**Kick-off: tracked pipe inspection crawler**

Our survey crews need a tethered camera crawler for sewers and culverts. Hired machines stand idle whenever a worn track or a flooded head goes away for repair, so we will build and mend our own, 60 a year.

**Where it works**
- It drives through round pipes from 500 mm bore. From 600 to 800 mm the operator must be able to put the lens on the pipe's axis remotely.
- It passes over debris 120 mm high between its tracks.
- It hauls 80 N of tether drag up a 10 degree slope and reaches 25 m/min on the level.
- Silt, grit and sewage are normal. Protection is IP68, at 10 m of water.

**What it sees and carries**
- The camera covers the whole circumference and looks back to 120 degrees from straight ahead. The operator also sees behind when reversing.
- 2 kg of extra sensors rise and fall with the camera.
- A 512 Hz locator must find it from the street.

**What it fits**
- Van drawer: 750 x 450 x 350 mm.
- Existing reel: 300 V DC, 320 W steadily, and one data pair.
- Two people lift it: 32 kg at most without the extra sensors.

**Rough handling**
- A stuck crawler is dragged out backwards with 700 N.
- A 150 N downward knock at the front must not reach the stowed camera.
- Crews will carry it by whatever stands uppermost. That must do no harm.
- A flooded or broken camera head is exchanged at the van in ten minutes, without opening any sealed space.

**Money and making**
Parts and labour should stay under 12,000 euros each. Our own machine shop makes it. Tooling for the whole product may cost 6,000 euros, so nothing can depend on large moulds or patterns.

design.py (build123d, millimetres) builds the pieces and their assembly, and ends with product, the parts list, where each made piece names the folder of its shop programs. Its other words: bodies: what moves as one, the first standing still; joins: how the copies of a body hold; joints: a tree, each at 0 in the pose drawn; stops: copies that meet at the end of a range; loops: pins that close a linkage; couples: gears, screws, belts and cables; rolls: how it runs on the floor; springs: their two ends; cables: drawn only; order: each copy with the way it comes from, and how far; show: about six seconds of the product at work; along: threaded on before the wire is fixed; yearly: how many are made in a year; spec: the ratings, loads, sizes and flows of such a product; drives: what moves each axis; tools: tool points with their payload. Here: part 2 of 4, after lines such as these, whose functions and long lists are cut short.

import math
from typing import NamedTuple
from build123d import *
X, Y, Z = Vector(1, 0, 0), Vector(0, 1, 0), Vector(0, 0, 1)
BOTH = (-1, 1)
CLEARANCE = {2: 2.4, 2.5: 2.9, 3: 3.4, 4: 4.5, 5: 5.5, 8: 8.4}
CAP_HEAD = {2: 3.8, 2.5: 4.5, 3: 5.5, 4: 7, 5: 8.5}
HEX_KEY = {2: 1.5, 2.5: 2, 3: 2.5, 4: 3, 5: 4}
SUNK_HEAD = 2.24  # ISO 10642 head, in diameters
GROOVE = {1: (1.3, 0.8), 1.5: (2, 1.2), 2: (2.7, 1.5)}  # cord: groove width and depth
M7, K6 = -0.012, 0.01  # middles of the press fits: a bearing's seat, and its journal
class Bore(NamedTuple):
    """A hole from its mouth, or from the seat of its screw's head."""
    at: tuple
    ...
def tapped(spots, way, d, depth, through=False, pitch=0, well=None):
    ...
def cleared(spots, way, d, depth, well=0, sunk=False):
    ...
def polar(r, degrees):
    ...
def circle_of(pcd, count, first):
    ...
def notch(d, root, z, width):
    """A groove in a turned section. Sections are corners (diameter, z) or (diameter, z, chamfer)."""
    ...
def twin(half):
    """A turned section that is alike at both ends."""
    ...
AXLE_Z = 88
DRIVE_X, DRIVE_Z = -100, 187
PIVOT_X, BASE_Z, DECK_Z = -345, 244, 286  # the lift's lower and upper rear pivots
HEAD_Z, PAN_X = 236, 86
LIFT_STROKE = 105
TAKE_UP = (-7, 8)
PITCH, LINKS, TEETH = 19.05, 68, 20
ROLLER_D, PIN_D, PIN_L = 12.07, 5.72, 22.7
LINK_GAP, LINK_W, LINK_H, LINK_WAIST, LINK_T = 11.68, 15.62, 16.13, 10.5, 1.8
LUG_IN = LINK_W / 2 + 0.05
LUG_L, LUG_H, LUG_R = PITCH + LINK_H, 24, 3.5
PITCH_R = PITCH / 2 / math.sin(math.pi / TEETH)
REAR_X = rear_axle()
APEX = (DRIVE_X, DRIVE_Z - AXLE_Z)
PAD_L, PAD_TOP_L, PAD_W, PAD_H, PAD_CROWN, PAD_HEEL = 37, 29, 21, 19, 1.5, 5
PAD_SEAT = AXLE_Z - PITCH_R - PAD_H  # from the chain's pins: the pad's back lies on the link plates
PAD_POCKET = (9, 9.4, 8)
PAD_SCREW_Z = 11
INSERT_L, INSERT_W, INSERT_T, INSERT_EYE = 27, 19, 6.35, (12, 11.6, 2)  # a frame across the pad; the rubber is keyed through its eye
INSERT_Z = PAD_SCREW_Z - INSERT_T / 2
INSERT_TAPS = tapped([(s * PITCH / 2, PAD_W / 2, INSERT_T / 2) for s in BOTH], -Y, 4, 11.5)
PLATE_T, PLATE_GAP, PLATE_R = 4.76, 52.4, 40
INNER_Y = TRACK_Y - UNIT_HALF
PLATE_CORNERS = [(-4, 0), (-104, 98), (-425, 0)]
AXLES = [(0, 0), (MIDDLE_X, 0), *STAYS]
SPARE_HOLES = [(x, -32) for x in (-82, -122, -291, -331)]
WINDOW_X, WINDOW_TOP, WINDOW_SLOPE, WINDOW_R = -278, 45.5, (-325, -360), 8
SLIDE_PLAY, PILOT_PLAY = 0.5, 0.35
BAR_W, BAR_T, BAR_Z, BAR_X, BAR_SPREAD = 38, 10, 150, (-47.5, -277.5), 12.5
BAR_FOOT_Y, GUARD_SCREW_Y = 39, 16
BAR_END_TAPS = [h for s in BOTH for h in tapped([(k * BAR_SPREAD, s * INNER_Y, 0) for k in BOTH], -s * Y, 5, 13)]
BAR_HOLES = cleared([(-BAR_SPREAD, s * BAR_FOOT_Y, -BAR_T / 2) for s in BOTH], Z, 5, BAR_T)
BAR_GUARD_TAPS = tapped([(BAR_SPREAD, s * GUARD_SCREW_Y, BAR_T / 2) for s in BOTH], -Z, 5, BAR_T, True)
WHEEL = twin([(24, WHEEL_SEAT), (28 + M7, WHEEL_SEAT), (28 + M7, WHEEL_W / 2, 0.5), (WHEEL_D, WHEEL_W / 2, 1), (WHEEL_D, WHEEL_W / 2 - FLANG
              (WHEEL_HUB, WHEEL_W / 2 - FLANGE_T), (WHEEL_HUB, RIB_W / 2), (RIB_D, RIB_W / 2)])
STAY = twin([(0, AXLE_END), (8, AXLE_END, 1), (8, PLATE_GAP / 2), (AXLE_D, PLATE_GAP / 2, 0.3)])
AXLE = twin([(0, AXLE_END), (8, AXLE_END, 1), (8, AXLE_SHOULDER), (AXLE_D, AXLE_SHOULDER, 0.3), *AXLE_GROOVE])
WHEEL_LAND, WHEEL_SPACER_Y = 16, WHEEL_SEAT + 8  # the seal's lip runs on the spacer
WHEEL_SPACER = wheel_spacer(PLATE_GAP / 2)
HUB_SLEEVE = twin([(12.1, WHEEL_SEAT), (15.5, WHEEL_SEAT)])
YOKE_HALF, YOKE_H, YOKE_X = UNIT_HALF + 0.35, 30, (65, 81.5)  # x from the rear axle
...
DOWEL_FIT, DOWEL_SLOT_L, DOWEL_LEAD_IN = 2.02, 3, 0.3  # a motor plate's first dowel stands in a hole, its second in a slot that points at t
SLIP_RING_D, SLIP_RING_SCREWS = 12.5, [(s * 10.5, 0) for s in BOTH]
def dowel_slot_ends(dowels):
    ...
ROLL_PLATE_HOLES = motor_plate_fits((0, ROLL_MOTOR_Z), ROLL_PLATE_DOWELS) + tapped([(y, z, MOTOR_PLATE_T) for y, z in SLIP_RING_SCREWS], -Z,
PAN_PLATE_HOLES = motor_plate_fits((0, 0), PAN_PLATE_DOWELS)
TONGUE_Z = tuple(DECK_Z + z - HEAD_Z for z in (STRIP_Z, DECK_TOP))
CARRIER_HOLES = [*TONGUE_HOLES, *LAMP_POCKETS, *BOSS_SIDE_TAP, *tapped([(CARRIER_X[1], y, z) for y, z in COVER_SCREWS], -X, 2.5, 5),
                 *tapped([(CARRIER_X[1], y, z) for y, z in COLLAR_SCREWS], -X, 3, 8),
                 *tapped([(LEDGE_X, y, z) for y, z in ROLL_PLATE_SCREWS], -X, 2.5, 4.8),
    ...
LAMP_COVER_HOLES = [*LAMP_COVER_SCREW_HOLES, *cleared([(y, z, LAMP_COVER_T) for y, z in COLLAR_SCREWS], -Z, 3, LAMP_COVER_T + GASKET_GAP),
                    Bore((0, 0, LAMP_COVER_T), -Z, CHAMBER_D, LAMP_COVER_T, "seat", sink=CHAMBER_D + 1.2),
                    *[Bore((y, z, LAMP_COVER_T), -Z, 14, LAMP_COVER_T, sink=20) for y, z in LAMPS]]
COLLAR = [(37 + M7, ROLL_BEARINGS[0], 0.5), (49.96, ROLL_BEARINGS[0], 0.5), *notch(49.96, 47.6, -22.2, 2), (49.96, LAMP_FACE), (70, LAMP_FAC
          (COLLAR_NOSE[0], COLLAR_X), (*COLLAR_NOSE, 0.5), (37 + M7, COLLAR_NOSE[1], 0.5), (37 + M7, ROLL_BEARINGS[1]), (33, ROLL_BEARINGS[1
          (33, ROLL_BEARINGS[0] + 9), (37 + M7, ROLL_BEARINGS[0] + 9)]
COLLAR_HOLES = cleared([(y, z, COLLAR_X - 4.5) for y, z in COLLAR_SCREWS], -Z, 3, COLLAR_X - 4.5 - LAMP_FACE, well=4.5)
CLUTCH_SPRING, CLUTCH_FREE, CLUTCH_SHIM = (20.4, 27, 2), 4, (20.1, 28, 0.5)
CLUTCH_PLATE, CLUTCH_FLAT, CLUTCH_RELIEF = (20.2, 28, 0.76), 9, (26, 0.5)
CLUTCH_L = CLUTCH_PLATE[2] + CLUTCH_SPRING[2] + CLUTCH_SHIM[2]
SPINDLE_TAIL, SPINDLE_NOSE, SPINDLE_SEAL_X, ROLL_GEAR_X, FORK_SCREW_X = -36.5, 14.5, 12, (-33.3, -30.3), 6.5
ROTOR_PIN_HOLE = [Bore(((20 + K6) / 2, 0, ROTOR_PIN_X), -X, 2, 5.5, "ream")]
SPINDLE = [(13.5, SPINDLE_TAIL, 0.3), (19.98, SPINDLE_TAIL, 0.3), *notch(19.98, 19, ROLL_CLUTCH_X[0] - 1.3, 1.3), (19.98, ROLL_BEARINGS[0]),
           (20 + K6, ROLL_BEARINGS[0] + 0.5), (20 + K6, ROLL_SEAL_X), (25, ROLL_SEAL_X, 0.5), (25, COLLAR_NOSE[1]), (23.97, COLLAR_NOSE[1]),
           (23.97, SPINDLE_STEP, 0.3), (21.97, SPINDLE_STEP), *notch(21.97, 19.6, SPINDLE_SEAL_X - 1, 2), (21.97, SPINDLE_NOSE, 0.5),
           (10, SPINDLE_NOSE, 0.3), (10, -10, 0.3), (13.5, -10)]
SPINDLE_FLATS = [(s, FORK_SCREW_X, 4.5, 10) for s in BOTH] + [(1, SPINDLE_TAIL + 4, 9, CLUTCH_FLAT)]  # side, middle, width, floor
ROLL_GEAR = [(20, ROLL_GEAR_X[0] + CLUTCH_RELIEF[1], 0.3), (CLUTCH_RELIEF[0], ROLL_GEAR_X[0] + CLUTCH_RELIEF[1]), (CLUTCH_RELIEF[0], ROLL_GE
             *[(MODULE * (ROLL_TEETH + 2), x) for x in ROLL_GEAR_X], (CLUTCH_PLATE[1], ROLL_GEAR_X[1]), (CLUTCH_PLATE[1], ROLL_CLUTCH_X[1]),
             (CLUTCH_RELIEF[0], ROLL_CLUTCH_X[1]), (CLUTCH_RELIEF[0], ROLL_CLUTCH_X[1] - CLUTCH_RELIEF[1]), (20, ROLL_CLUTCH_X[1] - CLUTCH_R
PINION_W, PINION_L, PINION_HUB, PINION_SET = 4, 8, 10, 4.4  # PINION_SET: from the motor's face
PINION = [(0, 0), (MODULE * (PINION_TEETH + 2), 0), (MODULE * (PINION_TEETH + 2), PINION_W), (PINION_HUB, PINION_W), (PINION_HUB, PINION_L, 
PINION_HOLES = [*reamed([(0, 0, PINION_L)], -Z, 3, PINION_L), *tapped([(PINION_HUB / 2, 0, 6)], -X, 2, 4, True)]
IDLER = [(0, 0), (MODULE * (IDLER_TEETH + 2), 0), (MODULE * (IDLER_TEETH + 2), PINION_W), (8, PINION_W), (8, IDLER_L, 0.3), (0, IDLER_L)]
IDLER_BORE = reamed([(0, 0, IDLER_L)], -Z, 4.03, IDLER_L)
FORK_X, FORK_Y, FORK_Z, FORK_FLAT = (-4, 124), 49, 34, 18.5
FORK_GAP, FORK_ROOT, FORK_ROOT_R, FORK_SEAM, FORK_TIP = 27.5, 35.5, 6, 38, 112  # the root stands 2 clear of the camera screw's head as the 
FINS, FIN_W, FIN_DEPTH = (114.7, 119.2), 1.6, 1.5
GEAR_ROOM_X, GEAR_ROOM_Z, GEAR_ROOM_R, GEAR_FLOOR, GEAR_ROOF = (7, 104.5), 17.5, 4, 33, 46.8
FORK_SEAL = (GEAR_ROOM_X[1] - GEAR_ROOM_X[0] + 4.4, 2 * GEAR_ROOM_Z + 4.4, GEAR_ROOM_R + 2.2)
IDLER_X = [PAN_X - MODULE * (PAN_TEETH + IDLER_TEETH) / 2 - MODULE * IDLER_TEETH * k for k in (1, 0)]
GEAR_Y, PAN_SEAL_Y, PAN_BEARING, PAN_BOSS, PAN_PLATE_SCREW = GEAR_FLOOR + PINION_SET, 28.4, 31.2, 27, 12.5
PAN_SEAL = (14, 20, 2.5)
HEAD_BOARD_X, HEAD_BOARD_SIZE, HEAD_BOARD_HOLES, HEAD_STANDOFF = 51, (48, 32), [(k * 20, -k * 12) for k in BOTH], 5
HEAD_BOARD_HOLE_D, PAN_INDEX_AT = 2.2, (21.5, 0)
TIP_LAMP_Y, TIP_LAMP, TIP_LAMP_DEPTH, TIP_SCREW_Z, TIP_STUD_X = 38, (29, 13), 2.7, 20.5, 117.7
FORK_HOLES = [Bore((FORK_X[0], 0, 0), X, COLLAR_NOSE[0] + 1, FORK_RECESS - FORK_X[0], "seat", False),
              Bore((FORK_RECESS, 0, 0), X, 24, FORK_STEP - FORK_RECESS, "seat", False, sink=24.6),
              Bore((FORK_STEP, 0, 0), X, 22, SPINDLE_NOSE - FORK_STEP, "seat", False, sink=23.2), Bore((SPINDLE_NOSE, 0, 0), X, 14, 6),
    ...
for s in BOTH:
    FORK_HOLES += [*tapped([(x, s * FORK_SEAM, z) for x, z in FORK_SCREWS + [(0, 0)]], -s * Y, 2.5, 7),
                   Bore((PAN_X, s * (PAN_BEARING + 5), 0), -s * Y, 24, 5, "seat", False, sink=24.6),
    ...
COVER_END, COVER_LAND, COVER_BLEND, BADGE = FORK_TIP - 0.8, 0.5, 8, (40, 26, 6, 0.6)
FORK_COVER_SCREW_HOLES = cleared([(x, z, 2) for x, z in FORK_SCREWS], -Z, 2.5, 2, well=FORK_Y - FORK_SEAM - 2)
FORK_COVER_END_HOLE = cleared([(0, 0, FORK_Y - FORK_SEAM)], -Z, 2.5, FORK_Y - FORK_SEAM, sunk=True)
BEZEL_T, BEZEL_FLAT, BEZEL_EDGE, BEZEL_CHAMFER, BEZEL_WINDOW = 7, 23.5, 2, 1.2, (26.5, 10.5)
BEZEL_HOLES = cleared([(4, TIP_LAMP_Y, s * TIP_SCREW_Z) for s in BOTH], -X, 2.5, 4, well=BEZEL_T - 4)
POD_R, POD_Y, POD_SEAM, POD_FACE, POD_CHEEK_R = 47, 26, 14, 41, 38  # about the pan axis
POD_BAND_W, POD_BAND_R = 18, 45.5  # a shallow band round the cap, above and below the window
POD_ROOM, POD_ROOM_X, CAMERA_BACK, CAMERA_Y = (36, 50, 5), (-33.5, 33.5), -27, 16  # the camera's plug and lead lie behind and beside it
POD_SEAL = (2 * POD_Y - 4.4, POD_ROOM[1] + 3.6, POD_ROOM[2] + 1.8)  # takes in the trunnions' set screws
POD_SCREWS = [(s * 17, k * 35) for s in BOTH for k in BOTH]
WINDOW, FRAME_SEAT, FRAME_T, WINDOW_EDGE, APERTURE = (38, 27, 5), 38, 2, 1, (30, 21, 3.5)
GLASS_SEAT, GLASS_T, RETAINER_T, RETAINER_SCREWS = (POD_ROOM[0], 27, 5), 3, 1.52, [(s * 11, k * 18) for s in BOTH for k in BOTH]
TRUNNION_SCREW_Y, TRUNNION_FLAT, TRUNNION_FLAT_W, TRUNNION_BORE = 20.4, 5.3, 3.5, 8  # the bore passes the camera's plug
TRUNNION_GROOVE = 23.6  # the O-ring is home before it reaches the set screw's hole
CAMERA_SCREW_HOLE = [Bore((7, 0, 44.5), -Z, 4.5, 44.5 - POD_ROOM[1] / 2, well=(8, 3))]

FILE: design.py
POD_LEAD_INS = {s: Bore((0, s * POD_Y, 0), -s * Y, 12, 0.5, sink=12.8) for s in BOTH}  # for the trunnions' O-rings
POD_SHELL_HOLES = [*CAMERA_SCREW_HOLE, Bore((0, -POD_Y, 0), Y, 12, 2 * POD_Y, "ream"), *tapped([(POD_SEAM, y, z) for y, z in POD_SCREWS], -X, 2.5, 7),
                   *tapped([(POD_SEAM, s * TRUNNION_SCREW_Y, 0) for s in BOTH], -X, 3, 8.5, True)]
POD_CAP_HOLES = cleared([(POD_SEAM + 4, y, z) for y, z in POD_SCREWS], -X, 2.5, 4, well=13)
RETAINER_TAPS = tapped([(POD_ROOM_X[1], y, z) for y, z in RETAINER_SCREWS], X, 2.5, 4.3)
# A finger on the cable trunnion meets a post in the fork either way, which spares the cable. Its magnet marks straight ahead, behind the clutch
FINGER_R, FINGER_TIP, FINGER_Y, STOP_POST = 16, 3.5, (36.5, 37.6), (13.9, 4)
FINGER_L = FINGER_R - FINGER_TIP - 0.2
INDEX_HOLE = [Bore((-FINGER_L, 0, FINGER_Y[1]), -Z, 3.1, FINGER_Y[1] - FINGER_Y[0])]
TRUNNION_HEAD, TRUNNION_END, PAN_GEAR_Y = 17, GEAR_ROOF - 0.4, (37.6, 40.6)
# Three steps: stem, flat and O-ring pass clear through the seal, whose lips climb a ramp onto their land; the 6802 bearing passes clear over
# that land, is pressed on by its inner ring at the bench, and slides into the fork with the trunnion
TRUNNION_STEM = [(TRUNNION_BORE, POD_ROOM[0] / 2, 0.3), (11.98, POD_ROOM[0] / 2, 0.3), *notch(11.98, 12 - 2 * GROOVE[1][1], TRUNNION_GROOVE, GROOVE[1][0]),
                 (11.98, POD_Y + 0.2), (PAN_SEAL[0], PAN_SEAL_Y), (PAN_SEAL[0], PAN_BEARING), (15 + K6, PAN_BEARING, 0.3), (15 + K6, PAN_BEARING + 5),
                 (TRUNNION_HEAD, PAN_BEARING + 5), (TRUNNION_HEAD, FINGER_Y[0])]
CABLE_TRUNNION = [*TRUNNION_STEM, (2 * FINGER_R, FINGER_Y[0]), (2 * FINGER_R, FINGER_Y[1]), (TRUNNION_BORE, FINGER_Y[1], 0.8)]
GEAR_TRUNNION = [*TRUNNION_STEM, (28, FINGER_Y[0]), (28, PAN_GEAR_Y[0]), (19.97, PAN_GEAR_Y[0]), *notch(19.97, 19, PAN_GEAR_Y[1] + CLUTCH_L - 0.1, 1.3),
                 (19.97, TRUNNION_END, 0.2), (TRUNNION_BORE, TRUNNION_END, 0.3)]
PAN_CLUTCH_FLAT = (PAN_GEAR_Y[1] - 0.4, TRUNNION_END + 0.5)
PAN_GEAR = [(20, PAN_GEAR_Y[0], 0.3), *[(MODULE * (PAN_TEETH + 2), y) for y in PAN_GEAR_Y], (20, PAN_GEAR_Y[1], 0.3)]


# ================================================================ features
def corners(section):
    """A turned section as points (radius, z), its chamfers drawn out."""
    points, out = [Vector(d / 2, z) for d, z, *_ in section], []
    for k, (_, _, *edge) in enumerate(section):
        near = (points[k - 1], points[(k + 1) % len(points)])
        out += [points[k] + (p - points[k]).normalized() * edge[0] for p in near] if edge else [points[k]]
    return [(p.X, p.Y) for p in out]


def outline(points, radius=0):
    with BuildSketch(mode=Mode.PRIVATE) as sketch:
        with BuildLine():
            Polyline(*points, close=True)
        make_face()
        if radius:
            fillet(sketch.vertices(), radius)
    return sketch.sketch


def turn(section, mode=Mode.ADD):
    revolve(Plane.XZ * outline(corners(section)), Axis.Z, mode=mode)


def block(xs, ys, zs, mode=Mode.ADD):
    """A box between limits; one number stands for plus and minus that much."""
    spans = [v if isinstance(v, tuple) else (-v, v) for v in (xs, ys, zs)]
    with Locations(tuple(sum(v) / 2 for v in spans)):
        Box(*(abs(v[1] - v[0]) for v in spans), mode=mode)


def pocket(plane, xs, half, radius, depth):
    with BuildSketch(plane, mode=Mode.PRIVATE) as sketch:
        with Locations((sum(xs) / 2, 0)):
            RectangleRounded(xs[1] - xs[0], 2 * half, radius)
    extrude(sketch.sketch, amount=depth, mode=Mode.SUBTRACT)


def seal_groove(plane, path, cord, depth=0):
    """A groove under the plane, along a rounded rectangle or a circle."""
    width, depth = GROOVE[cord][0], depth or GROOVE[cord][1]
    with BuildSketch(plane, mode=Mode.PRIVATE) as sketch:
        for grow, mode in ((width, Mode.ADD), (-width, Mode.SUBTRACT)):
            if isinstance(path, tuple):
                RectangleRounded(path[0] + grow, path[1] + grow, path[2] + grow / 2, mode=mode)
            else:
                Circle((path + grow) / 2, mode=mode)
    extrude(sketch.sketch, amount=-depth, mode=Mode.SUBTRACT)


def drill(holes):
    cutters = []
    for h in holes:
        section = [(0, -h.well[1]), (h.well[0], -h.well[1]), (h.well[0], 0)] if h.well else [(0, 0)]
        section += [(h.sink, 0), (h.d, (h.sink - h.d) / 2)] if h.sink else [(h.d, 0)]
        section += [(h.d, h.depth)] + [(h.core, h.depth), (h.core, h.drilled)] * (h.drilled > h.depth)
        section += [(0, h.drilled + 0.3 * h.core * (not h.through and h.kind != "seat"))]
        half = Face(Wire.make_polygon([(d / 2, 0, z) for d, z in section]))
        cutters.append(Plane(h.at, z_dir=h.way) * Solid.revolve(half, 360, Axis.Z))
    add(cutters, mode=Mode.SUBTRACT)


def pierce(spots, d):
    with Locations(*spots):
        Circle(d / 2, mode=Mode.SUBTRACT)


def hexagon(flats, z0, z1, mode=Mode.ADD):
    extrude(Plane.XY.offset(z0) * outline(circle_of(flats / math.cos(math.pi / 6), 6, 0)), amount=z1 - z0, dir=Z, mode=mode)


def gap_flank(module, teeth, backlash, beyond):
    """One involute flank of a tooth gap that is centred on +x, from the root to past the tip."""
    pitch_r, pressure = module * teeth / 2, math.radians(20)
    base, root = pitch_r * math.cos(pressure), pitch_r - 1.25 * module
    points = []
    for k in range(6):
        r = root + (2.25 * module + beyond) * k / 5
        roll = math.acos(min(base / r, 1))
        half = (math.pi * module / 2 + backlash) / (2 * pitch_r) + math.tan(roll) - roll - math.tan(pressure) + pressure
        points.append(polar(r, math.degrees(half)))
    return points


def gap_wire(one, other):
    return Wire([Edge.make_spline(one), Edge.make_line(one[-1], other[-1]), Edge.make_spline(other[::-1]), Edge.make_line(other[0], one[0])])


def hob(teeth, z0, z1):
    """Spur teeth, one of them centred on +x."""
    flank = gap_flank(MODULE, teeth, BACKLASH, 0.1)
    gap = Solid.extrude(Face(gap_wire(*([Vector(x, s * y, z0) for x, y in flank] for s in BOTH))), Z * (z1 - z0))
    add([gap.rotate(Axis.Z, (k + 0.5) * 360 / teeth) for k in range(teeth)], mode=Mode.SUBTRACT)


def turned(section, holes=()):
    with BuildPart() as part:
        turn(section)
        if holes:
            drill(holes)
    return part.part


# ================================================================ track units
def chain_pins():
    """Each pin's place from the front axle, going up the front; and the angle of one roller on the sprocket."""
    centres = [Vector(0, 0), Vector(*APEX), Vector(REAR_X, 0)]
    step, angle, start, pins = 360 / TEETH, -90, 0.1, []
    for centre, following in zip(centres, centres[1:] + centres[:1]):
        run = following - centre
        wrap = (math.degrees(math.atan2(run.Y, run.X)) - 90 - angle) % 360 / step
        if centre is centres[1]:
            phase = angle + (math.ceil(start) - start) * step
        for k in range(math.ceil(start), math.ceil(start + wrap + run.length / PITCH)):
            pins.append(centre + Vector(*polar(PITCH_R, angle + min(k - start, wrap) * step)) + run.normalized() * max(k - start - wrap, 0) * PITCH)
        angle, start = angle + wrap * step, start + wrap + run.length / PITCH
    return pins, phase


PINS, SPROCKET_PHASE = chain_pins()
LINK_PLACES = [Location((p + q) / 2, (0, 0, math.degrees(math.atan2(q.Y - p.Y, q.X - p.X)))) for p, q in zip(PINS, PINS[1:] + PINS[:1])]


def link_places(side):
    """From an outer link on; the left chain stands one pitch further round than the right."""
    return LINK_PLACES[1:] + LINK_PLACES[:1] if side > 0 else LINK_PLACES


def link_plate():
    waist_r = (PITCH ** 2 + LINK_WAIST ** 2 - LINK_H ** 2) / (4 * (LINK_H - LINK_WAIST))
    share = waist_r / (waist_r + LINK_H / 2)
    x, y = share * PITCH / 2, (1 - share) * (waist_r + LINK_WAIST / 2)
    with BuildSketch(mode=Mode.PRIVATE) as plate:
        with BuildLine():
            for s in BOTH:
                ThreePointArc((-x, s * y), (0, s * LINK_WAIST / 2), (x, s * y))
                ThreePointArc((s * x, -y), (s * (PITCH + LINK_H) / 2, 0), (s * x, y))
        make_face()
    return plate.sketch


def make_chain(lug_side):
    """A closed loop. The inboard plate of each outer link is a straight lug with two holes, for a pad."""
    with BuildPart() as inner:
        for s in BOTH:
            extrude(Plane.XY.offset(s * LINK_GAP / 2) * link_plate(), amount=(LINK_W - LINK_GAP) / 2, dir=s * Z)
        with GridLocations(PITCH, 0, 2, 1):
            Cylinder(ROLLER_D / 2, LINK_GAP)
            Hole(PIN_D / 2 + 0.04)
    with BuildPart() as outer:
        extrude(Plane.XY.offset(-lug_side * LUG_IN) * link_plate(), amount=LINK_T, dir=-lug_side * Z)
        with BuildSketch(Plane.XY.offset(lug_side * LUG_IN)):
            with Locations((0, (LINK_H / 2 - LUG_H) / 2)):
                Rectangle(LUG_L, LINK_H / 2 + LUG_H)
            fillet(vertices().group_by(Axis.Y)[-1], LINK_H / 2)  # round about the pins, so that the lugs clear each other on the wheels
            fillet(vertices().group_by(Axis.Y)[0], LUG_R)
            pierce([(s * PITCH / 2, -PAD_SEAT - PAD_SCREW_Z) for s in BOTH], CLEARANCE[4])
        extrude(amount=lug_side * LINK_T)
        with GridLocations(PITCH, 0, 2, 1):
            Cylinder(PIN_D / 2, PIN_L)
    return Part(Compound([(outer, inner)[k % 2].part.solid().moved(place) for k, place in enumerate(link_places(lug_side))]).wrapped)


def insert_outline():
    with BuildSketch(mode=Mode.PRIVATE) as frame:
        with Locations((0, (PAD_W - INSERT_W) / 2)):
            Rectangle(INSERT_L, INSERT_W)
        fillet(frame.vertices().group_by(Axis.Y)[0], 3)
        RectangleRounded(*INSERT_EYE, mode=Mode.SUBTRACT)
    return frame.sketch


def make_pad(bare=False):
    with BuildPart() as pad:
        with BuildSketch(Plane.YZ):
            with BuildLine():
                edge = Polyline((-PAD_W / 2 + 0.5, PAD_H - PAD_CROWN), (-PAD_W / 2, 0), (PAD_W / 2, 0), (PAD_W / 2, PAD_H - PAD_CROWN))
                ThreePointArc(edge @ 1, (0, PAD_H), edge @ 0)
            make_face()
        extrude(amount=PAD_L / 2, both=True)
        with BuildSketch(Plane.XZ):
            Polygon((-PAD_L / 2, 0), (PAD_L / 2, 0), (PAD_TOP_L / 2, PAD_H + 0.1), (-PAD_TOP_L / 2, PAD_H + 0.1), align=None)
            fillet(vertices().group_by(Axis.Y)[-1], PAD_HEEL)  # so that it rolls onto the floor without a bump
        extrude(amount=PAD_W, both=True, mode=Mode.INTERSECT)
        with BuildSketch(Plane.XY.offset(PAD_H - PAD_POCKET[2])):
            RectangleRounded(*PAD_POCKET[:2], 1)
        extrude(amount=PAD_H, taper=-1, mode=Mode.SUBTRACT)
        if not bare:  # room for the insert
            extrude(Plane.XY.offset(INSERT_Z) * insert_outline(), amount=INSERT_T, dir=Z, mode=Mode.SUBTRACT)
    return pad.part


def make_pad_insert():
    with BuildPart() as insert:
        extrude(insert_outline(), amount=INSERT_T, dir=Z)
        drill(INSERT_TAPS)
    return insert.part


def side_plate():
    """What both plates share: outline, axle holes, and the tensioner's slot and window."""
    low, back = (YOKE_H + SLIDE_PLAY) / 2, REAR_X + YOKE_X[0] + TAKE_UP[0] - 1.5
    with BuildSketch(mode=Mode.PRIVATE) as window:
        Polygon((back, -low), (WINDOW_X, -low), (WINDOW_X, WINDOW_TOP), (WINDOW_SLOPE[0], WINDOW_TOP), (WINDOW_SLOPE[1], low), (back, low), align=None)
        fillet(window.vertices().filter_by(lambda v: v.X > WINDOW_SLOPE[1]), WINDOW_R)
        fillet(window.vertices().group_by(Axis.X)[0], 1)
    with BuildSketch(mode=Mode.PRIVATE) as plate:
        Polygon(*PLATE_CORNERS, align=None)
        offset(amount=PLATE_R)
        add(window.sketch, mode=Mode.SUBTRACT)
        with Locations((REAR_X + sum(TAKE_UP) / 2, 0)):
            SlotOverall(TAKE_UP[1] - TAKE_UP[0] + WHEEL_LAND + 0.1, WHEEL_LAND + SLIDE_PLAY, mode=Mode.SUBTRACT)
        pierce(AXLES, CLEARANCE[8])
        pierce(SPARE_HOLES, 5)
        pierce([(BAR_X[0] + BAR_SPREAD, BAR_Z - AXLE_Z), (BAR_X[1] - BAR_SPREAD, BAR_Z - AXLE_Z)], CLEARANCE[5])
        pierce([(ANCHOR_X, s * ANCHOR_SCREW_Z) for s in BOTH], CLEARANCE[4])
    return plate.sketch


def make_outer_plate():
    with BuildPart() as plate:
        with BuildSketch():
            add(side_plate())
            pierce([APEX], CAP_PILOT + PILOT_PLAY)
        extrude(amount=PLATE_T)
        drill(CAP_HOLES)
    return plate.part


def make_inner_plate():
    with BuildPart() as plate:
        with BuildSketch():
            add(side_plate())
            pierce([(BAR_X[0] - BAR_SPREAD, BAR_Z - AXLE_Z), (BAR_X[1] + BAR_SPREAD, BAR_Z - AXLE_Z)], CLEARANCE[5])
            pierce([APEX], PLATE_PILOT + PILOT_PLAY)
        extrude(amount=PLATE_T)
        drill(PLATE_HOLES)
    return plate.part


def make_wheel():
    return turned(WHEEL)


def make_axle():
    return turned(AXLE)


def make_stay():
    return turned(STAY)


def make_rear_axle():
    return turned(REAR_AXLE)


def make_wheel_spacer():
    return turned(WHEEL_SPACER)


def make_rear_spacer():
    return turned(REAR_SPACER)


def make_hub_sleeve():
    return turned(HUB_SLEEVE)


def make_shaft_cap():
    return turned(SHAFT_CAP, CAP_TAPS)


def make_spring_cup():
    return turned(SPRING_CUP)


def make_sprocket():
    back, side = polar(TOOTH_SEAT, TOOTH_OPEN)
    out, wide = polar(9, 90 - TOOTH_OPEN)
    with BuildSketch() as gap:
        with BuildLine():
            ThreePointArc((-back, side), (-TOOTH_SEAT, 0), (-back, -side))
            Polyline((-back, -side), (out - back, -side - wide), (out - back, side + wide), (-back, side))
        make_face()
    with BuildPart() as sprocket:
        turn(SPROCKET)
        with BuildSketch():
            with PolarLocations(PITCH_R, TEETH):
                add(gap.sketch)
        extrude(amount=SPROCKET_T, both=True, mode=Mode.SUBTRACT)
        block((0, KEY_TOP), KEY_W / 2, SPROCKET_HUB, Mode.SUBTRACT)
        drill(PULLER_HOLES)
    return sprocket.part


def make_slider():
    with BuildPart() as slider:
        block(SLIDER_X, SLIDER_H / 2, (0, SLIDER_T))
        chamfer(slider.edges().filter_by(Axis.Z).group_by(Axis.X)[0], SLIDER_CORNER)
        fillet(slider.edges().filter_by(Axis.Z), 3)
        drill(SLIDER_HOLES)
    return slider.part


def make_yoke():
    with BuildPart() as yoke:
        block(YOKE_X, YOKE_HALF, YOKE_H / 2)
        drill(YOKE_HOLES)
    return yoke.part


def make_anchor():
    with BuildPart() as anchor:
        Box(ANCHOR_T, PLATE_GAP, ANCHOR_H)
        drill(ANCHOR_HOLES)
    return anchor.part


def make_die_spring():
    lead = SPRING_FITTED / SPRING_COILS  # the helix is drawn as rings
    coils = [corner for k in range(1, SPRING_COILS) for corner in notch(SPRING_D, SPRING_BORE + 1, k * lead - 0.6, 1.2)]
    return turned([(SPRING_BORE, 0), (SPRING_D, 0), *coils, (SPRING_D, SPRING_FITTED), (SPRING_BORE, SPRING_FITTED)])


def make_cross_bar():
    with BuildPart() as bar:
        Box(BAR_W, 2 * INNER_Y, BAR_T)
        drill(BAR_END_TAPS + BAR_HOLES + BAR_GUARD_TAPS)
    return bar.part


# ================================================================ hull
def make_hull():
    with BuildPart() as hull:
        with BuildSketch(Plane.XY.offset(HULL_Z[0])):
            half = [(HULL_X[1], HULL_Y), (CHEEK_X + 8, HULL_Y), (CHEEK_X, CHEEK_Y), (-CHEEK_X, CHEEK_Y), (-CHEEK_X - 8, HULL_Y), (HULL_X[0], HULL_Y)]
            Polygon(*half, *[(x, -y) for x, y in reversed(half)], align=None)
            fillet(vertices().filter_by(lambda v: HULL_X[0] < v.X < HULL_X[1]), ROOM_R)
            fillet(vertices().group_by(Axis.X)[0], 6)
        extrude(amount=HULL_Z[1] - HULL_Z[0])
        top = Plane.XY.offset(HULL_Z[1])
        pocket(top, ROOM_X, ROOM_Y, ROOM_R, REST_Z - HULL_Z[1])
        for bay in ((ROOM_X[0], REST_X[0]), (REST_X[1], ROOM_X[1])):
            pocket(top, bay, ROOM_Y, ROOM_R, FLOOR_Z - HULL_Z[1])
        for well in WELLS:
            pocket(top, well, ROOM_Y, ROOM_R, WELL_Z - HULL_Z[1])
        seal_groove(Plane((sum(ROOM_X) / 2, 0, HULL_Z[1])), LID_SEAL, 2)
        front = Plane((HULL_X[1], 0, PORT_Z), Y, X)
        with BuildSketch(front):
            RectangleRounded(*PORT)
        extrude(amount=ROOM_X[1] - HULL_X[1], mode=Mode.SUBTRACT)
        seal_groove(front, PORT_SEAL, 2)
        drill(HULL_HOLES)
    return hull.part


def slide_slot():
    with BuildSketch(Plane.XZ, mode=Mode.PRIVATE) as slot:
        with Locations((SPAN - LIFT_STROKE / 2, 0)):
            SlotCenterToCenter(LIFT_STROKE, SLOT_W)
    extrude(slot.sketch, amount=RAIL_Y[1], both=True, mode=Mode.SUBTRACT)


def make_lid():
    with BuildPart() as lid:
        block((HULL_X[0] + LID_SHIFT, HULL_X[1] + LID_SHIFT), HULL_Y, LID_Z)
        fillet(lid.edges().filter_by(Axis.Z).group_by(Axis.X)[0], 6)
        chamfer(lid.edges().group_by(Axis.Z)[-1].sort_by(Axis.X)[:-1], LID_EDGE - 0.5)
        for s in BOTH:
            block(RAIL_X, (s * RAIL_Y[0], s * RAIL_Y[1]), (LID_Z[1], RAIL_TOP))
        slide_slot()
        pocket(Plane.XY.offset(LID_Z[0]), LID_POCKET_X, LID_POCKET_Y, ROOM_R, LID_POCKET_Z - LID_Z[0])
        seal_groove(Plane((CASE_WIRE_X, 0, LID_Z[1])), CASE_SEAL, 1.5)
        drill(LID_HOLES)
    return lid.part


def make_nose_cover():
    with BuildPart() as cover:
        block((0, NOSE_T), HULL_Y, (HULL_Z[0], BASE_Z + LID_Z[1] - DRIVE_Z))
        chamfer(cover.edges().filter_by(Axis.X).group_by(Axis.Z)[-1], LID_EDGE - 0.5)
        chamfer(cover.edges().group_by(Axis.X)[-1], NOSE_EDGE)
        block((NOSE_T, NOSE_T + NOSE_PAD), NOSE_PAD_Y, (HULL_Z[0] + 4, NOSE_PAD_TOP))
        chamfer(cover.edges().group_by(Axis.X)[-1], NOSE_PAD - 0.5)
        drill(NOSE_HOLES)
    return cover.part


def make_motor_bracket():
    with BuildPart() as bracket:
        block(BRACKET_X, BRACKET_Y, (FLOOR_Z, BRACKET_TOP))
        fillet(bracket.edges().filter_by(Axis.X).group_by(Axis.Z)[-1], 6)
        block((BRACKET_X[1], BRACKET_FOOT_X), BRACKET_Y, (FLOOR_Z, FLOOR_Z + BRACKET_FOOT_T))
        with BuildSketch(Plane.YZ.offset(BRACKET_X[1])) as bosses:
            with GridLocations(2 * MOTOR_Y, 0, 2, 1):
                Circle(PINION_BOSS / 2)
                Rectangle(BRACKET_WEB, -FLOOR_Z, align=(Align.CENTER, Align.MAX))
            with Locations((0, FLOOR_Z + BRACKET_FOOT_T / 2)):
                Rectangle(2 * BRACKET_Y, BRACKET_FOOT_T)
            fillet([v for v in bosses.vertices() if math.isclose(abs(abs(v.X) - MOTOR_Y), BRACKET_WEB / 2)], BRACKET_WEB_R)
        extrude(amount=PINION_BOSS_X - BRACKET_X[1])
        drill(BRACKET_HOLES)
    return bracket.part


def make_axle_housing():
    return turned(AXLE_HOUSING, HOUSING_HOLES)

def make_output_shaft():
    with BuildPart() as shaft:
        turn(OUTPUT_SHAFT)
        with BuildSketch(Plane.YZ.offset(KEY_FLOOR)):
            for middle, length in KEYS:
                with Locations((0, middle)):
                    SlotOverall(length, KEY_W, rotation=90)
        extrude(amount=KEY_W, mode=Mode.SUBTRACT)
    return shaft.part


def make_seal_guard():
    bore, d, thick = SEAL_GUARD
    with BuildPart() as guard:
        with BuildSketch():
            Circle(d / 2)
            pierce([(0, 0)], bore)
        extrude(amount=thick)
    return guard.part


def make_guard_bracket():
    with BuildPart() as bracket:
        with BuildSketch():
            length = HOOP_X[0] - HOOP_D / 2 - GUARD_X - GUARD_BACK
            with Locations((GUARD_BACK + length / 2, 0)):
                RectangleRounded(length, 2 * GUARD_Y, 2)
            pierce([(0, s * GUARD_SCREW_Y) for s in BOTH], CLEARANCE[5])
        extrude(amount=GUARD_T)
    return bracket.part


def make_guard_hoop():
    reach = HOOP_X[1] - HOOP_X[0]
    with BuildPart() as hoop:
        with BuildLine():
            FilletPolyline((0, HOOP_GAP / 2), (0, HOOP_Y), (reach, HOOP_Y), (reach, -HOOP_Y), (0, -HOOP_Y), (0, -HOOP_GAP / 2), radius=HOOP_R)
        with BuildSketch(Plane.XZ.offset(-HOOP_GAP / 2)):
            Circle(HOOP_D / 2)
        sweep()
    return hoop.part


def bare_board(size, holes, d):
    with BuildPart() as board:
        with BuildSketch():
            RectangleRounded(*size, BOARD_R)
            pierce(holes, d)
        extrude(amount=BOARD_T)
    return board.part


def make_drive_board():
    return bare_board(BOARD_SIZE, BOARD_HOLES, BOARD_HOLE_D)


def make_control_board():
    return bare_board(BOARD_SIZE, BOARD_HOLES, BOARD_HOLE_D)


def make_carrier_board():
    return bare_board(CARRIER_BOARD_SIZE, CARRIER_BOARD_HOLES, HEAD_BOARD_HOLE_D)


def make_head_board():
    return bare_board(HEAD_BOARD_SIZE, HEAD_BOARD_HOLES, HEAD_BOARD_HOLE_D)


# ================================================================ lift
def make_lift_arm():
    with BuildPart() as arm:
        with BuildSketch():
            SlotCenterToCenter(ARM_L, ARM_W)
        extrude(amount=ARM_T)
        drill(ARM_HOLES)
    return arm.part


def make_arm_spacer():
    return turned(ARM_SPACER, ARM_SPACER_TAPS)


def make_arm_ring():
    return turned(ARM_RING)


def make_arm_tube():
    return turned(ARM_TUBE)


def socketed(section, ends):
    with BuildPart() as stud:
        turn(section)
        for s in ends:
            drill([SOCKET_PILOTS[s]])
            hexagon(STUD_SOCKET[0], *sorted((s * STUD_END, s * (STUD_END - STUD_SOCKET[1]))), Mode.SUBTRACT)
    return stud.part


def make_slide_stud():
    return socketed(SLIDE_STUD, [1])


def make_slide_axle():
    return socketed(SLIDE_AXLE, BOTH)


def make_coupling():
    return turned(COUPLING, COUPLING_HOLES)


def make_thrust_sleeve():
    return turned(THRUST_SLEEVE, SLEEVE_HOLE)


def make_pivot_pin():
    return turned(PIVOT_PIN)


def make_crosshead():
    with BuildPart() as crosshead:
        block(CROSSHEAD_X, CROSSHEAD_Y, CROSSHEAD_Z)
        pocket(Plane.XY.offset(NUT_FLOOR), NUT_SLOT, NUT_FLANGE[0] / 2 + 2, 2, CROSSHEAD_Z[1] - NUT_FLOOR)
        block((CROSSHEAD_X[0], NUT_X), NUT_D / 2 + NUT_PLAY, (NUT_FLOOR, CROSSHEAD_Z[1]), Mode.SUBTRACT)
        drill(CROSSHEAD_HOLES)
    return crosshead.part


def make_lift_housing():
    with BuildPart() as housing:
        block(CASE_X, CASE_HALF, (LID_Z[1], CASE_HALF))
        chamfer(housing.edges().filter_by(Axis.X).group_by(Axis.Z)[-1], 2)
        block(CASE_X, CASE_FOOT_Y, (LID_Z[1], LID_Z[1] + CASE_FOOT_T))
        drill(CASE_HOLES)
    return housing.part


def housing_end(section):
    with BuildPart() as end:
        turn(section)
        block(CASE_HALF, CASE_HALF, END_D, Mode.INTERSECT)
        drill(END_HOLES)
    return end.part


def make_lift_cap():
    return housing_end(LIFT_CAP)


def make_lift_nose():
    return housing_end(LIFT_NOSE)


def deck_corners():
    half = [(RAIL_Y[1], DECK_BOTTOM), (RAIL_Y[1], DECK_SHOULDER), (RAIL_Y[1] - DECK_TOP + DECK_SHOULDER, DECK_TOP)]
    return half + [(-y, z) for y, z in reversed(half)]


def deck_section():
    return outline(deck_corners())


def deck_seam():
    """The groove's axis over each shoulder and over the top, from end to end."""
    points, lines = [Vector(DECK_SEAM_X, y, z) for y, z in deck_corners()[1:-1]], []
    for a, b in zip(points, points[1:]):
        along = (b - a).normalized()
        off = along.cross(X) * (DECK_SEAM_D / 2 - DECK_SEAM_DEPTH)
        lines.append((a + off - along, b + off + along))
    return lines


def make_platform():
    with BuildPart() as deck:
        extrude(Plane.YZ.offset(DECK_X[0]) * deck_section(), amount=DECK_X[1] - DECK_X[0], dir=X)
        with BuildSketch(Plane.XZ):
            Polygon((DECK_X[0], DECK_TOP - DECK_TAIL), (DECK_X[0] + DECK_TAIL, DECK_TOP), (DECK_X[0], DECK_TOP), align=None)
        extrude(amount=RAIL_Y[1], both=True, mode=Mode.SUBTRACT)
        block(STRIP_X, RAIL_Y[1], (STRIP_Z, DECK_TOP), Mode.SUBTRACT)
        block((STRIP_X[1], DECK_X[1]), TONGUE_Y + 0.1, (STRIP_Z, DECK_TOP), Mode.SUBTRACT)
        for start, end in deck_seam():
            with BuildSketch(Plane(start, X, end - start)):
                Circle(DECK_SEAM_D / 2)
            extrude(amount=(end - start).length, mode=Mode.SUBTRACT)
        under = Plane.XY.offset(DECK_BOTTOM)
        pocket(under, (DECK_X[0] - 20, DECK_WALL_X), RAIL_Y[0], 6, DECK_ROOF - DECK_BOTTOM)
        pocket(under, (DECK_POCKET_X, DECK_WALL_X), DECK_POCKET_Y, ROOM_R, DECK_POCKET_Z - DECK_BOTTOM)
        slide_slot()
        drill(DECK_HOLES)
    return deck.part


def make_top_strip():
    with BuildPart() as strip:
        extrude(Plane.YZ.offset(STRIP_X[0] + 0.3) * deck_section(), amount=STRIP_X[1] - STRIP_X[0] - 0.6, dir=X)
        split(bisect_by=Plane.XY.offset(STRIP_Z))
        drill(STRIP_HOLES)
    return strip.part


def make_tail_arm():
    with BuildPart() as tail:
        extrude(outline(TAIL_OUTLINE, TAIL_R), amount=TAIL_T, dir=Z)
        chamfer(tail.edges().group_by(Axis.Z)[-1], 1)
        drill(TAIL_HOLES)
    return tail.part


def make_bow_plate():
    with BuildPart() as plate:
        with BuildSketch():
            add(outline(BOW_OUTLINE, BOW_R))
            pierce(BOW_SCREWS + [BOW_BAR_AT], CLEARANCE[5])
        extrude(amount=BOW_T, dir=Z)
    return plate.part


def make_bow_bar():
    return turned(BOW_BAR, BOW_BAR_TAPS)


# ================================================================ lamp plate and head
def lamp_outline():
    return outline(CARRIER_HALF + [(-y, z) for y, z in reversed(CARRIER_HALF)], CARRIER_R)


def flank_plane(side):
    """The carrier's sloping, fluted side."""
    along, across = polar(1, FLANK_ANGLE)
    return Plane((FLANK_X, side * CARRIER_Y, 0), (along, side * across, 0), (-across, side * along, 0))


def make_carrier():
    with BuildPart() as carrier:
        extrude(Plane.YZ.offset(CARRIER_X[0]) * lamp_outline(), amount=CARRIER_X[1] - CARRIER_X[0], dir=X)
        for s in BOTH:
            with Locations(flank_plane(s)):
                block(30, 80, (0, 20), Mode.SUBTRACT)
                with Locations(*[(0, -s * z, FLUTE_D / 2 - FLUTE_DEPTH) for z in FLUTES]):
                    Cylinder(FLUTE_D / 2, 60, rotation=(0, 90, 0), mode=Mode.SUBTRACT)
        for back, low in ((BOSS_X, BOSS_Z[0]), (SUMP_X, SUMP_Z)):
            with BuildSketch(Plane.YZ.offset(back)):
                with Locations((0, (low + BOSS_Z[1]) / 2)):
                    RectangleRounded(2 * BOSS_Y, BOSS_Z[1] - low, 4)
            extrude(amount=CARRIER_X[0] - back)
        block((CARRIER_X[0] - TONGUE_L, CARRIER_X[0]), TONGUE_Y, TONGUE_Z)
        face = Plane.YZ.offset(CARRIER_X[1])
        lamp_ways = [*zip(LAMP_CHAIN, LAMP_CHAIN[1:]), ((0, LEAD_Z - HEAD_Z), (0, ROLL_MOTOR_Z))]
        for ways, width, floor in ((lamp_ways, WIRE_WAY, WAY_FLOOR), ([BAY_WAY], BAY_WAY_W, BAY_SEAT), ([((0, 0), (0, ROLL_MOTOR_Z))], SUMP_W, SUMP_FLOOR)):
            with BuildSketch(face):  # wire ways
                for a, b in ways:
                    SlotCenterPoint((Vector(*a) + Vector(*b)) / 2, b, width)
            extrude(amount=floor - CARRIER_X[1], mode=Mode.SUBTRACT)
        for high, floor in ((BAY[1], BAY_SEAT), (BAY_WELL_H, LEDGE_X)):  # the board's bay
            pocket(face, (BAY_Y - BAY[0] / 2, BAY_Y + BAY[0] / 2), high / 2, BAY[2], floor - CARRIER_X[1])
        with BuildSketch(face):  # gear chamber
            Circle(CHAMBER_D / 2 + 0.05)
        extrude(amount=CHAMBER_FLOOR - CARRIER_X[1], mode=Mode.SUBTRACT)
        with BuildSketch(face):  # ledge for the motor plate
            with Locations((0, ROLL_MOTOR_Z)):
                RectangleRounded(*LEDGE)
        extrude(amount=LEDGE_X - CARRIER_X[1], mode=Mode.SUBTRACT)
        with BuildSketch(face):  # motor pocket
            with Locations((0, ROLL_MOTOR_Z)):
                SlotOverall(*BOSS_POCKET)
        extrude(amount=BOSS_FLOOR - CARRIER_X[1], mode=Mode.SUBTRACT)
        drill(CARRIER_HOLES)
    return carrier.part


def make_lamp_cover():
    with BuildPart() as cover:
        extrude(lamp_outline(), amount=LAMP_COVER_T, dir=Z)
        chamfer(cover.edges().group_by(Axis.Z)[-1], 1)
        with BuildSketch():
            with Locations(*COVER_SCREWS, *COLLAR_SCREWS):
                Circle(STOP_PAD_D / 2)
        extrude(amount=-GASKET_GAP)
        for y, z in LAMPS:
            seal_groove(Plane((y, z, 0), z_dir=-Z), LAMP_SEAL, 1.5, LAMP_GROOVE)
        drill(LAMP_COVER_HOLES)
    return cover.part


def make_lamp_gasket():
    with BuildPart() as gasket:
        with BuildSketch():
            add(lamp_outline())
            pierce(LAMPS, LAMP_GLASS[0] + 0.4)
            pierce([(0, 0)], CHAMBER_D + 0.2)
            pierce(COVER_SCREWS + COLLAR_SCREWS, STOP_PAD_D + 0.3)
        extrude(amount=GASKET_T)
    return gasket.part


def make_collar():
    return turned(COLLAR, COLLAR_HOLES)


def make_spindle():
    with BuildPart() as spindle:
        turn(SPINDLE)
        for side, middle, width, floor in SPINDLE_FLATS:
            block(12, (side * floor, side * 12), (middle - width / 2, middle + width / 2), Mode.SUBTRACT)
        drill(ROTOR_PIN_HOLE)
    return spindle.part


def make_roll_gear():
    with BuildPart() as gear:
        turn(ROLL_GEAR)
        hob(ROLL_TEETH, *ROLL_GEAR_X)
    return gear.part


def make_pan_gear():
    with BuildPart() as gear:
        turn(PAN_GEAR)
        hob(PAN_TEETH, *PAN_GEAR_Y)
    return gear.part


def make_pinion():
    with BuildPart() as gear:
        turn(PINION)
        hob(PINION_TEETH, 0, PINION_W)
        drill(PINION_HOLES)
    return gear.part


def make_idler_gear():
    with BuildPart() as gear:
        turn(IDLER)
        hob(IDLER_TEETH, 0, PINION_W)
        drill(IDLER_BORE)
    return gear.part


def trunnion_flat():
    block((TRUNNION_FLAT, 7), 7, (TRUNNION_SCREW_Y - TRUNNION_FLAT_W / 2, TRUNNION_SCREW_Y + TRUNNION_FLAT_W / 2), Mode.SUBTRACT)


def make_gear_trunnion():
    with BuildPart() as trunnion:
        turn(GEAR_TRUNNION)
        block((CLUTCH_FLAT, 12), 12, PAN_CLUTCH_FLAT, Mode.SUBTRACT)
        trunnion_flat()
    return trunnion.part


def make_cable_trunnion():
    hub, tip = TRUNNION_HEAD / 2 + 0.25, FINGER_L
    x, y = polar(1, math.degrees(math.acos((FINGER_TIP - hub) / tip)))
    with BuildPart() as trunnion:
        turn(CABLE_TRUNNION)
        with BuildSketch(Plane.XY.offset(FINGER_Y[0])):  # all of the flange but the finger
            Circle(FINGER_R + 1)
            pierce([(0, 0)], 2 * hub)
            pierce([(-tip, 0)], 2 * FINGER_TIP)
            Polygon((hub * x, -hub * y), (hub * x, hub * y), *[(FINGER_TIP * x - tip, -s * FINGER_TIP * y) for s in BOTH], align=None, mode=Mode.SUBTRACT)
        extrude(amount=FINGER_Y[1] - FINGER_Y[0], mode=Mode.SUBTRACT)
        drill(INDEX_HOLE)
        trunnion_flat()
    return trunnion.part


def make_clutch_plate():
    bore, d, thick = CLUTCH_PLATE
    with BuildPart() as plate:
        with BuildSketch():
            Circle(d / 2)
            pierce([(0, 0)], bore)
            with Locations((CLUTCH_FLAT + 0.1, 0)):  # keys it to the shaft's flat
                Rectangle(2, bore / 2, align=(Align.MIN, Align.CENTER))
        extrude(amount=thick)
    return plate.part


def head_motor_holes():
    pierce([(s * HEAD_MOTOR_SCREW, 0) for s in BOTH], 2.2)


def dowel_slot(dowels):
    with BuildSketch(mode=Mode.PRIVATE) as slot:
        SlotCenterPoint(dowels[1], dowel_slot_ends(dowels)[1], DOWEL_FIT)
    extrude(slot.sketch, amount=MOTOR_PLATE_T, mode=Mode.SUBTRACT)
    chamfer(faces().sort_by(Axis.Z)[0].inner_wires().sort_by_distance((*dowels[1], 0))[0].edges(), DOWEL_LEAD_IN)


def make_roll_motor_plate():
    half = [(14, -10), (14, 10), (8, 16), (8, ROLL_MOTOR_Z - 9), (22.5, ROLL_MOTOR_Z - 9), (22.5, ROLL_MOTOR_Z + 5)]
    with BuildPart() as plate:
        with BuildSketch():
            add(outline(half + [(-y, z) for y, z in reversed(half)], 2))
            pierce([(0, 0)], SLIP_RING_D + 0.2)
            pierce(ROLL_PLATE_SCREWS, CLEARANCE[2.5])
            with Locations((0, ROLL_MOTOR_Z)):
                head_motor_holes()
        extrude(amount=MOTOR_PLATE_T)
        dowel_slot(ROLL_PLATE_DOWELS)
        drill(ROLL_PLATE_HOLES)
    return plate.part


def make_pan_motor_plate():
    with BuildPart() as plate:
        with BuildSketch():
            RectangleRounded(18, 2 * PAN_PLATE_SCREW + 7.5, 4)
            pierce([(0, s * PAN_PLATE_SCREW) for s in BOTH], CLEARANCE[2.5])
            head_motor_holes()
        extrude(amount=MOTOR_PLATE_T)
        dowel_slot(PAN_PLATE_DOWELS)
        drill(PAN_PLATE_HOLES)
    return plate.part


def fork_section(inset=0):
    """Flat sides and 45 degree shoulders; inset moves both in."""
    y, flat = FORK_Y - inset, FORK_FLAT - inset * math.tan(math.pi / 8)
    half = [(y - FORK_Z + flat, -FORK_Z), (y, -flat), (y, flat), (y - FORK_Z + flat, FORK_Z)]
    return outline(half + [(-y, z) for y, z in reversed(half)])


def make_fork():
    with BuildPart() as fork:
        extrude(Plane.YZ.offset(FORK_X[0]) * fork_section(), amount=FORK_X[1] - FORK_X[0], dir=X)
        for x in FINS:  # cooling grooves behind the lamps
            block((x, x + FIN_W), FORK_Y, FORK_Z, Mode.SUBTRACT)
            extrude(Plane.YZ.offset(x) * fork_section(FIN_DEPTH), amount=FIN_W, dir=X)
        pocket(Plane.XY.offset(-FORK_Z), (FORK_ROOT, FORK_X[1] + 20), FORK_GAP, FORK_ROOT_R, 2 * FORK_Z)
        for s in BOTH:
            block((FORK_X[0], FORK_TIP), (s * FORK_SEAM, s * FORK_Y), FORK_Z, Mode.SUBTRACT)
            floor = Plane((0, s * GEAR_FLOOR, 0), X, s * Y)
            pocket(floor, GEAR_ROOM_X, GEAR_ROOM_Z, GEAR_ROOM_R, FORK_SEAM - GEAR_FLOOR)
            seal_groove(Plane((sum(GEAR_ROOM_X) / 2, s * FORK_SEAM, 0), X, s * Y), FORK_SEAL, 1.5)
            with BuildSketch(floor):
                with Locations((PAN_X, 0)):
                    Circle(PAN_BOSS / 2)
            extrude(amount=PAN_BEARING + 5 - GEAR_FLOOR)
            with BuildSketch(Plane((FORK_X[1], s * TIP_LAMP_Y, 0), Z, X)):
                SlotOverall(*TIP_LAMP)
            extrude(amount=-TIP_LAMP_DEPTH, mode=Mode.SUBTRACT)
        with BuildSketch(Plane.XZ.offset(GEAR_FLOOR)):
            with Locations(*[(x, 0) for x in IDLER_X]):
                Circle(4)
        extrude(amount=PINION_SET - 0.1)
        for start, top in ((0, PAN_BEARING + 5), (STOP_POST[0], FORK_SEAM)):  # the stop post, on a web from the bearing's boss
            block((PAN_X + start, GEAR_ROOM_X[1]), (GEAR_FLOOR, top), STOP_POST[1])
        drill(FORK_HOLES)
    return fork.part


def make_fork_cover():
    high = FORK_Y - FORK_SEAM
    with BuildPart() as cover:
        block((FORK_X[0], COVER_END), FORK_FLAT + high - COVER_LAND, (0, high))
        chamfer(cover.edges().filter_by(Axis.X).group_by(Axis.Z)[-1], high - COVER_LAND)
        fillet(cover.edges().filter_by(Axis.X).group_by(Axis.Z)[-1], COVER_BLEND)
        pocket(Plane.XY, GEAR_ROOM_X, GEAR_ROOM_Z, GEAR_ROOM_R, GEAR_ROOF - FORK_SEAM)
        pocket(Plane.XY.offset(high), (PAN_X - BADGE[0] / 2, PAN_X + BADGE[0] / 2), BADGE[1] / 2, BADGE[2], -BADGE[3])
        drill(FORK_COVER_SCREW_HOLES + FORK_COVER_END_HOLE)
    return cover.part


def make_lamp_bezel():
    with BuildPart() as bezel:
        block((0, BEZEL_T), (FORK_GAP, FORK_Y), FORK_Z)
        chamfer(bezel.edges().filter_by(Axis.Z).group_by(Axis.X)[-1], BEZEL_CHAMFER)
        half = [(0, FORK_Z), (BEZEL_EDGE, FORK_Z), (BEZEL_T, BEZEL_FLAT)]
        extrude(Plane.XZ * outline(half + [(x, -z) for x, z in reversed(half)]), amount=FORK_Y, dir=Y, mode=Mode.INTERSECT)
        extrude(Plane.YZ * fork_section(), amount=BEZEL_T, dir=X, mode=Mode.INTERSECT)
        with BuildSketch(Plane.YZ):
            with Locations((TIP_LAMP_Y, 0)):
                SlotOverall(*BEZEL_WINDOW, rotation=90)
        extrude(amount=BEZEL_T, mode=Mode.SUBTRACT)
        chamfer(bezel.faces().sort_by(Axis.X)[-1].inner_wires()[0].edges(), BEZEL_CHAMFER)
        drill(BEZEL_HOLES)
    return bezel.part


def pod_ball(xs):
    with BuildSketch(mode=Mode.PRIVATE) as half:
        Circle(POD_R)
        with Locations((sum(xs) / 2, POD_R)):
            Rectangle(xs[1] - xs[0], 2 * POD_R, mode=Mode.INTERSECT)
    revolve(half.sketch, Axis.X)
    revolve(outline(corners(twin([(0, POD_Y), (2 * POD_R + 2, POD_Y, POD_R + 1 - POD_CHEEK_R)]))), Axis.Y, mode=Mode.INTERSECT)  # cheeks with bevelled rims
    pocket(Plane.YZ.offset(POD_ROOM_X[0]), (-POD_ROOM[0] / 2, POD_ROOM[0] / 2), POD_ROOM[1] / 2, POD_ROOM[2], POD_ROOM_X[1] - POD_ROOM_X[0])


def make_pod_shell():
    with BuildPart() as shell:
        pod_ball((-POD_FACE, POD_SEAM))
        seal_groove(Plane.YZ.offset(POD_SEAM), POD_SEAL, 1.5)
        drill(POD_SHELL_HOLES)
        drill(POD_LEAD_INS.values())
    return shell.part

def make_pod_cap():
    with BuildPart() as cap:
        pod_ball((POD_SEAM, POD_FACE))
        with BuildSketch(Plane.XZ):
            Circle(POD_R + 1)
            pierce([(0, 0)], 2 * POD_BAND_R)
        extrude(amount=POD_BAND_W / 2, both=True, mode=Mode.SUBTRACT)
        with BuildSketch(Plane.YZ.offset(FRAME_SEAT)):
            RectangleRounded(*WINDOW)
        extrude(amount=POD_FACE - FRAME_SEAT, mode=Mode.SUBTRACT)
        chamfer(cap.faces().filter_by(Plane.YZ).sort_by(Axis.X)[-1].inner_wires()[0].edges(), WINDOW_EDGE)
        with BuildSketch(Plane.YZ.offset(POD_ROOM_X[1])):
            RectangleRounded(*GLASS_SEAT)
        extrude(amount=GLASS_T, mode=Mode.SUBTRACT)
        with BuildSketch(Plane.YZ):
            RectangleRounded(*APERTURE)
        extrude(amount=POD_FACE, mode=Mode.SUBTRACT)
        drill(POD_CAP_HOLES + RETAINER_TAPS)
    return cap.part


def make_window_retainer():
    with BuildPart() as retainer:
        with BuildSketch():
            RectangleRounded(*POD_ROOM)
            offset(amount=-0.3)
            RectangleRounded(*APERTURE, mode=Mode.SUBTRACT)
            pierce(RETAINER_SCREWS, CLEARANCE[2.5])
        extrude(amount=RETAINER_T)
    return retainer.part


def make_window_frame():
    with BuildPart() as frame:
        with BuildSketch():
            RectangleRounded(*WINDOW)
            offset(amount=-0.15)
            RectangleRounded(*APERTURE, mode=Mode.SUBTRACT)
        extrude(amount=FRAME_T)
    return frame.part


# ================================================================ bought parts
def make_window():
    with BuildPart() as window:
        with BuildSketch():
            RectangleRounded(*GLASS_SEAT)
            offset(amount=-0.5)
        extrude(amount=GLASS_T)
    return window.part


def make_screw(standard, d, length):
    shank = [(0, -length), (d, -length, 0.12 * d)]
    with BuildPart() as screw:
        if standard == "ISO4762":
            turn(shank + [(d, 0), (CAP_HEAD[d], 0), (CAP_HEAD[d], d, 0.09 * d), (0, d)])
            hexagon(HEX_KEY[d], 0.45 * d, d, Mode.SUBTRACT)
        elif standard == "ISO10642":
            turn(shank + [(d, -0.62 * d), (SUNK_HEAD * d, 0), (0, 0)])
            hexagon(0.62 * d, -0.44 * d, 0, Mode.SUBTRACT)
        elif standard == "ISO4026":
            turn(shank + [(d, 0), (0, 0)])
            hexagon(d / 2, -0.39 * min(length, 6), 0, Mode.SUBTRACT)
        elif standard == "ISO7380":
            turn(shank + [(d, 0), (1.9 * d, 0), (1.9 * d, 0.08 * d), (1.72 * d, 0.22 * d), (1.3 * d, 0.42 * d), (0.78 * d, 0.55 * d), (0, 0.55 * d)])
            hexagon(0.62 * d, 0.22 * d, d, Mode.SUBTRACT)
        else:
            turn(shank + [(d, 0), (2 * d, 0), (2 * d, 0.35 * d), (1.22 * d, 0.775 * d), (0, 0.775 * d)])
            block(0.5 * d, 0.1 * d, (0.31 * d, d), Mode.SUBTRACT)
            block(0.1 * d, 0.5 * d, (0.31 * d, d), Mode.SUBTRACT)
    return screw.part


def make_m8_nut(high, collar=0):
    with BuildPart() as nut:
        hexagon(13, 0, high)
        turn([(8, 0), (13, 0), (15.2, 0.85), (15.2, high - 0.85), (13, high), (8, high)], Mode.INTERSECT)
        if collar:
            turn([(8, high), (12.2, high), (12.2, high + collar, 0.9), (8, high + collar)])
    return nut.part


def make_ring(bore, d, length):
    return turned([(bore, 0), (d, 0), (d, length), (bore, length)])


def make_pin(d, length):
    return turned([(0, 0), (d, 0, 0.1 * d), (d, length, 0.1 * d), (0, length)])


def make_tension_rod():
    return turned([(0, -70), (8, -70, 0.6), (8, 0), (0, 0)])


BEARINGS = {6001: (12, 28, 8), 6002: (15, 32, 9), 6802: (15, 24, 5), 6904: (20, 37, 9), 7901: (12, 24, 6)}


def make_bearing(number, outer):
    bore, d, width = BEARINGS[number]
    land, rim = bore + 0.32 * (d - bore), d - 0.25 * (d - bore)
    if not outer:
        return make_ring(bore, land, width)
    return turned([(land + 0.2, 0.3), (rim, 0.3), (rim, 0), (d, 0), (d, width), (rim, width), (rim, width - 0.3), (land + 0.2, width - 0.3)])


def make_o_ring(bore, cord):
    with BuildPart() as ring:
        Torus((bore + cord) / 2, cord / 2)
    return ring.part


def make_cord_seal(path, cord):
    with BuildSketch() as loop:
        RectangleRounded(*path)
    with BuildPart() as seal:
        track = loop.sketch.wire()
        with BuildSketch(Plane(track @ 0, z_dir=track % 0)):
            Circle(cord / 2)
        sweep(path=track)
    return seal.part


def make_shaft_seal(bore, d, width):
    shape = [(0.3, 0), (1, 0), (1, 1), (0.75, 1), (0.75, 0.3), (0.42, 0.3), (0.42, 0.95), (0.28, 0.95), (0, 0.75), (0, 0.68)]
    return turned([(bore + across * (d - bore), along * width) for across, along in shape])


def make_twin_seal(bore, d, width):
    """One lip faces the water, the other the gas."""
    half = [(0.3, 0.45), (0, 0.25), (0, 0.17), (0.25, 0.14), (0.42, 0.35), (0.75, 0.35), (0.75, 0), (1, 0)]
    return turned([(bore + across * (d - bore), along * width) for across, along in half + [(a, 1 - b) for a, b in reversed(half)]])


def make_v_ring():
    """Stretched onto the shaft; its bore and its lip are drawn a little into what they press on."""
    (d, width), bore = V_RING, LAND_D - 0.6
    return turned([(bore, 1.4), (d - 0.6, -0.1), (d, 0.3), (LAND_D + 1.6, 1.9), (d, 2.1), (d - 1, width), (bore, width)])


def make_bore_circlip(groove, thick, back, lug):
    with BuildPart() as clip:
        with BuildSketch():
            Circle(groove / 2)
            with Locations((0, -0.2 * back)):
                Circle(groove / 2 - 0.8 * back, mode=Mode.SUBTRACT)
            with Locations((0, -groove / 2)):
                Rectangle(3.4 * lug, 2 * lug)
            Circle(groove / 2, mode=Mode.INTERSECT)
            Rectangle(1.6 * lug, groove, align=(Align.CENTER, Align.MAX), mode=Mode.SUBTRACT)
        extrude(amount=thick)
    return clip.part


def make_circlip(groove, thick, back, lug):
    with BuildPart() as clip:
        with BuildSketch():
            with Locations((0, 0.2 * back)):
                Circle(groove / 2 + 0.8 * back)
            with Locations((0, -groove / 2)):
                Rectangle(2.8 * lug, 2 * lug)
            Circle(groove / 2 + lug, mode=Mode.INTERSECT)
            Circle(groove / 2, mode=Mode.SUBTRACT)
            Rectangle(0.9 * lug, groove, align=(Align.CENTER, Align.MAX), mode=Mode.SUBTRACT)
            pierce([(s * 0.93 * lug, -groove / 2 - 0.35 * lug) for s in BOTH], 0.47 * lug)
        extrude(amount=thick)
    return clip.part


def make_e_clip(groove, d, thick):
    with BuildPart() as clip:
        with BuildSketch():
            Circle(d / 2)
            pierce([(0, 0)], groove)
            Rectangle(d, 0.85 * groove, align=(Align.MAX, Align.CENTER), mode=Mode.SUBTRACT)
            pierce([polar(groove / 2, s * 62) for s in BOTH], groove / 2)
        extrude(amount=thick)
    return clip.part


def make_clutch_spring():
    """Nested turns with three waves; its crests are drawn a little into what they press on."""
    bore, d, fitted = CLUTCH_SPRING
    thick, squeeze = 0.8, 0.15
    with BuildPart() as spring:
        for wave in range(3):
            angles = [120 * wave + 10 * k for k in range(13)]
            rises = [(fitted - (fitted + 2 * squeeze - thick) * math.cos(math.radians(3 * a))) / 2 for a in angles]
            section = outline([(r / 2, s * thick / 2) for r, s in ((bore, -1), (d, -1), (d, 1), (bore, 1))])
            loft([Rot(0, 0, a) * Pos(0, 0, z) * (Plane.XZ * section) for a, z in zip(angles, rises)])
    return spring.part


def make_key(length, width=KEY_W):
    with BuildPart() as key:
        with BuildSketch():
            SlotOverall(length, width)
        extrude(amount=width)
    return key.part
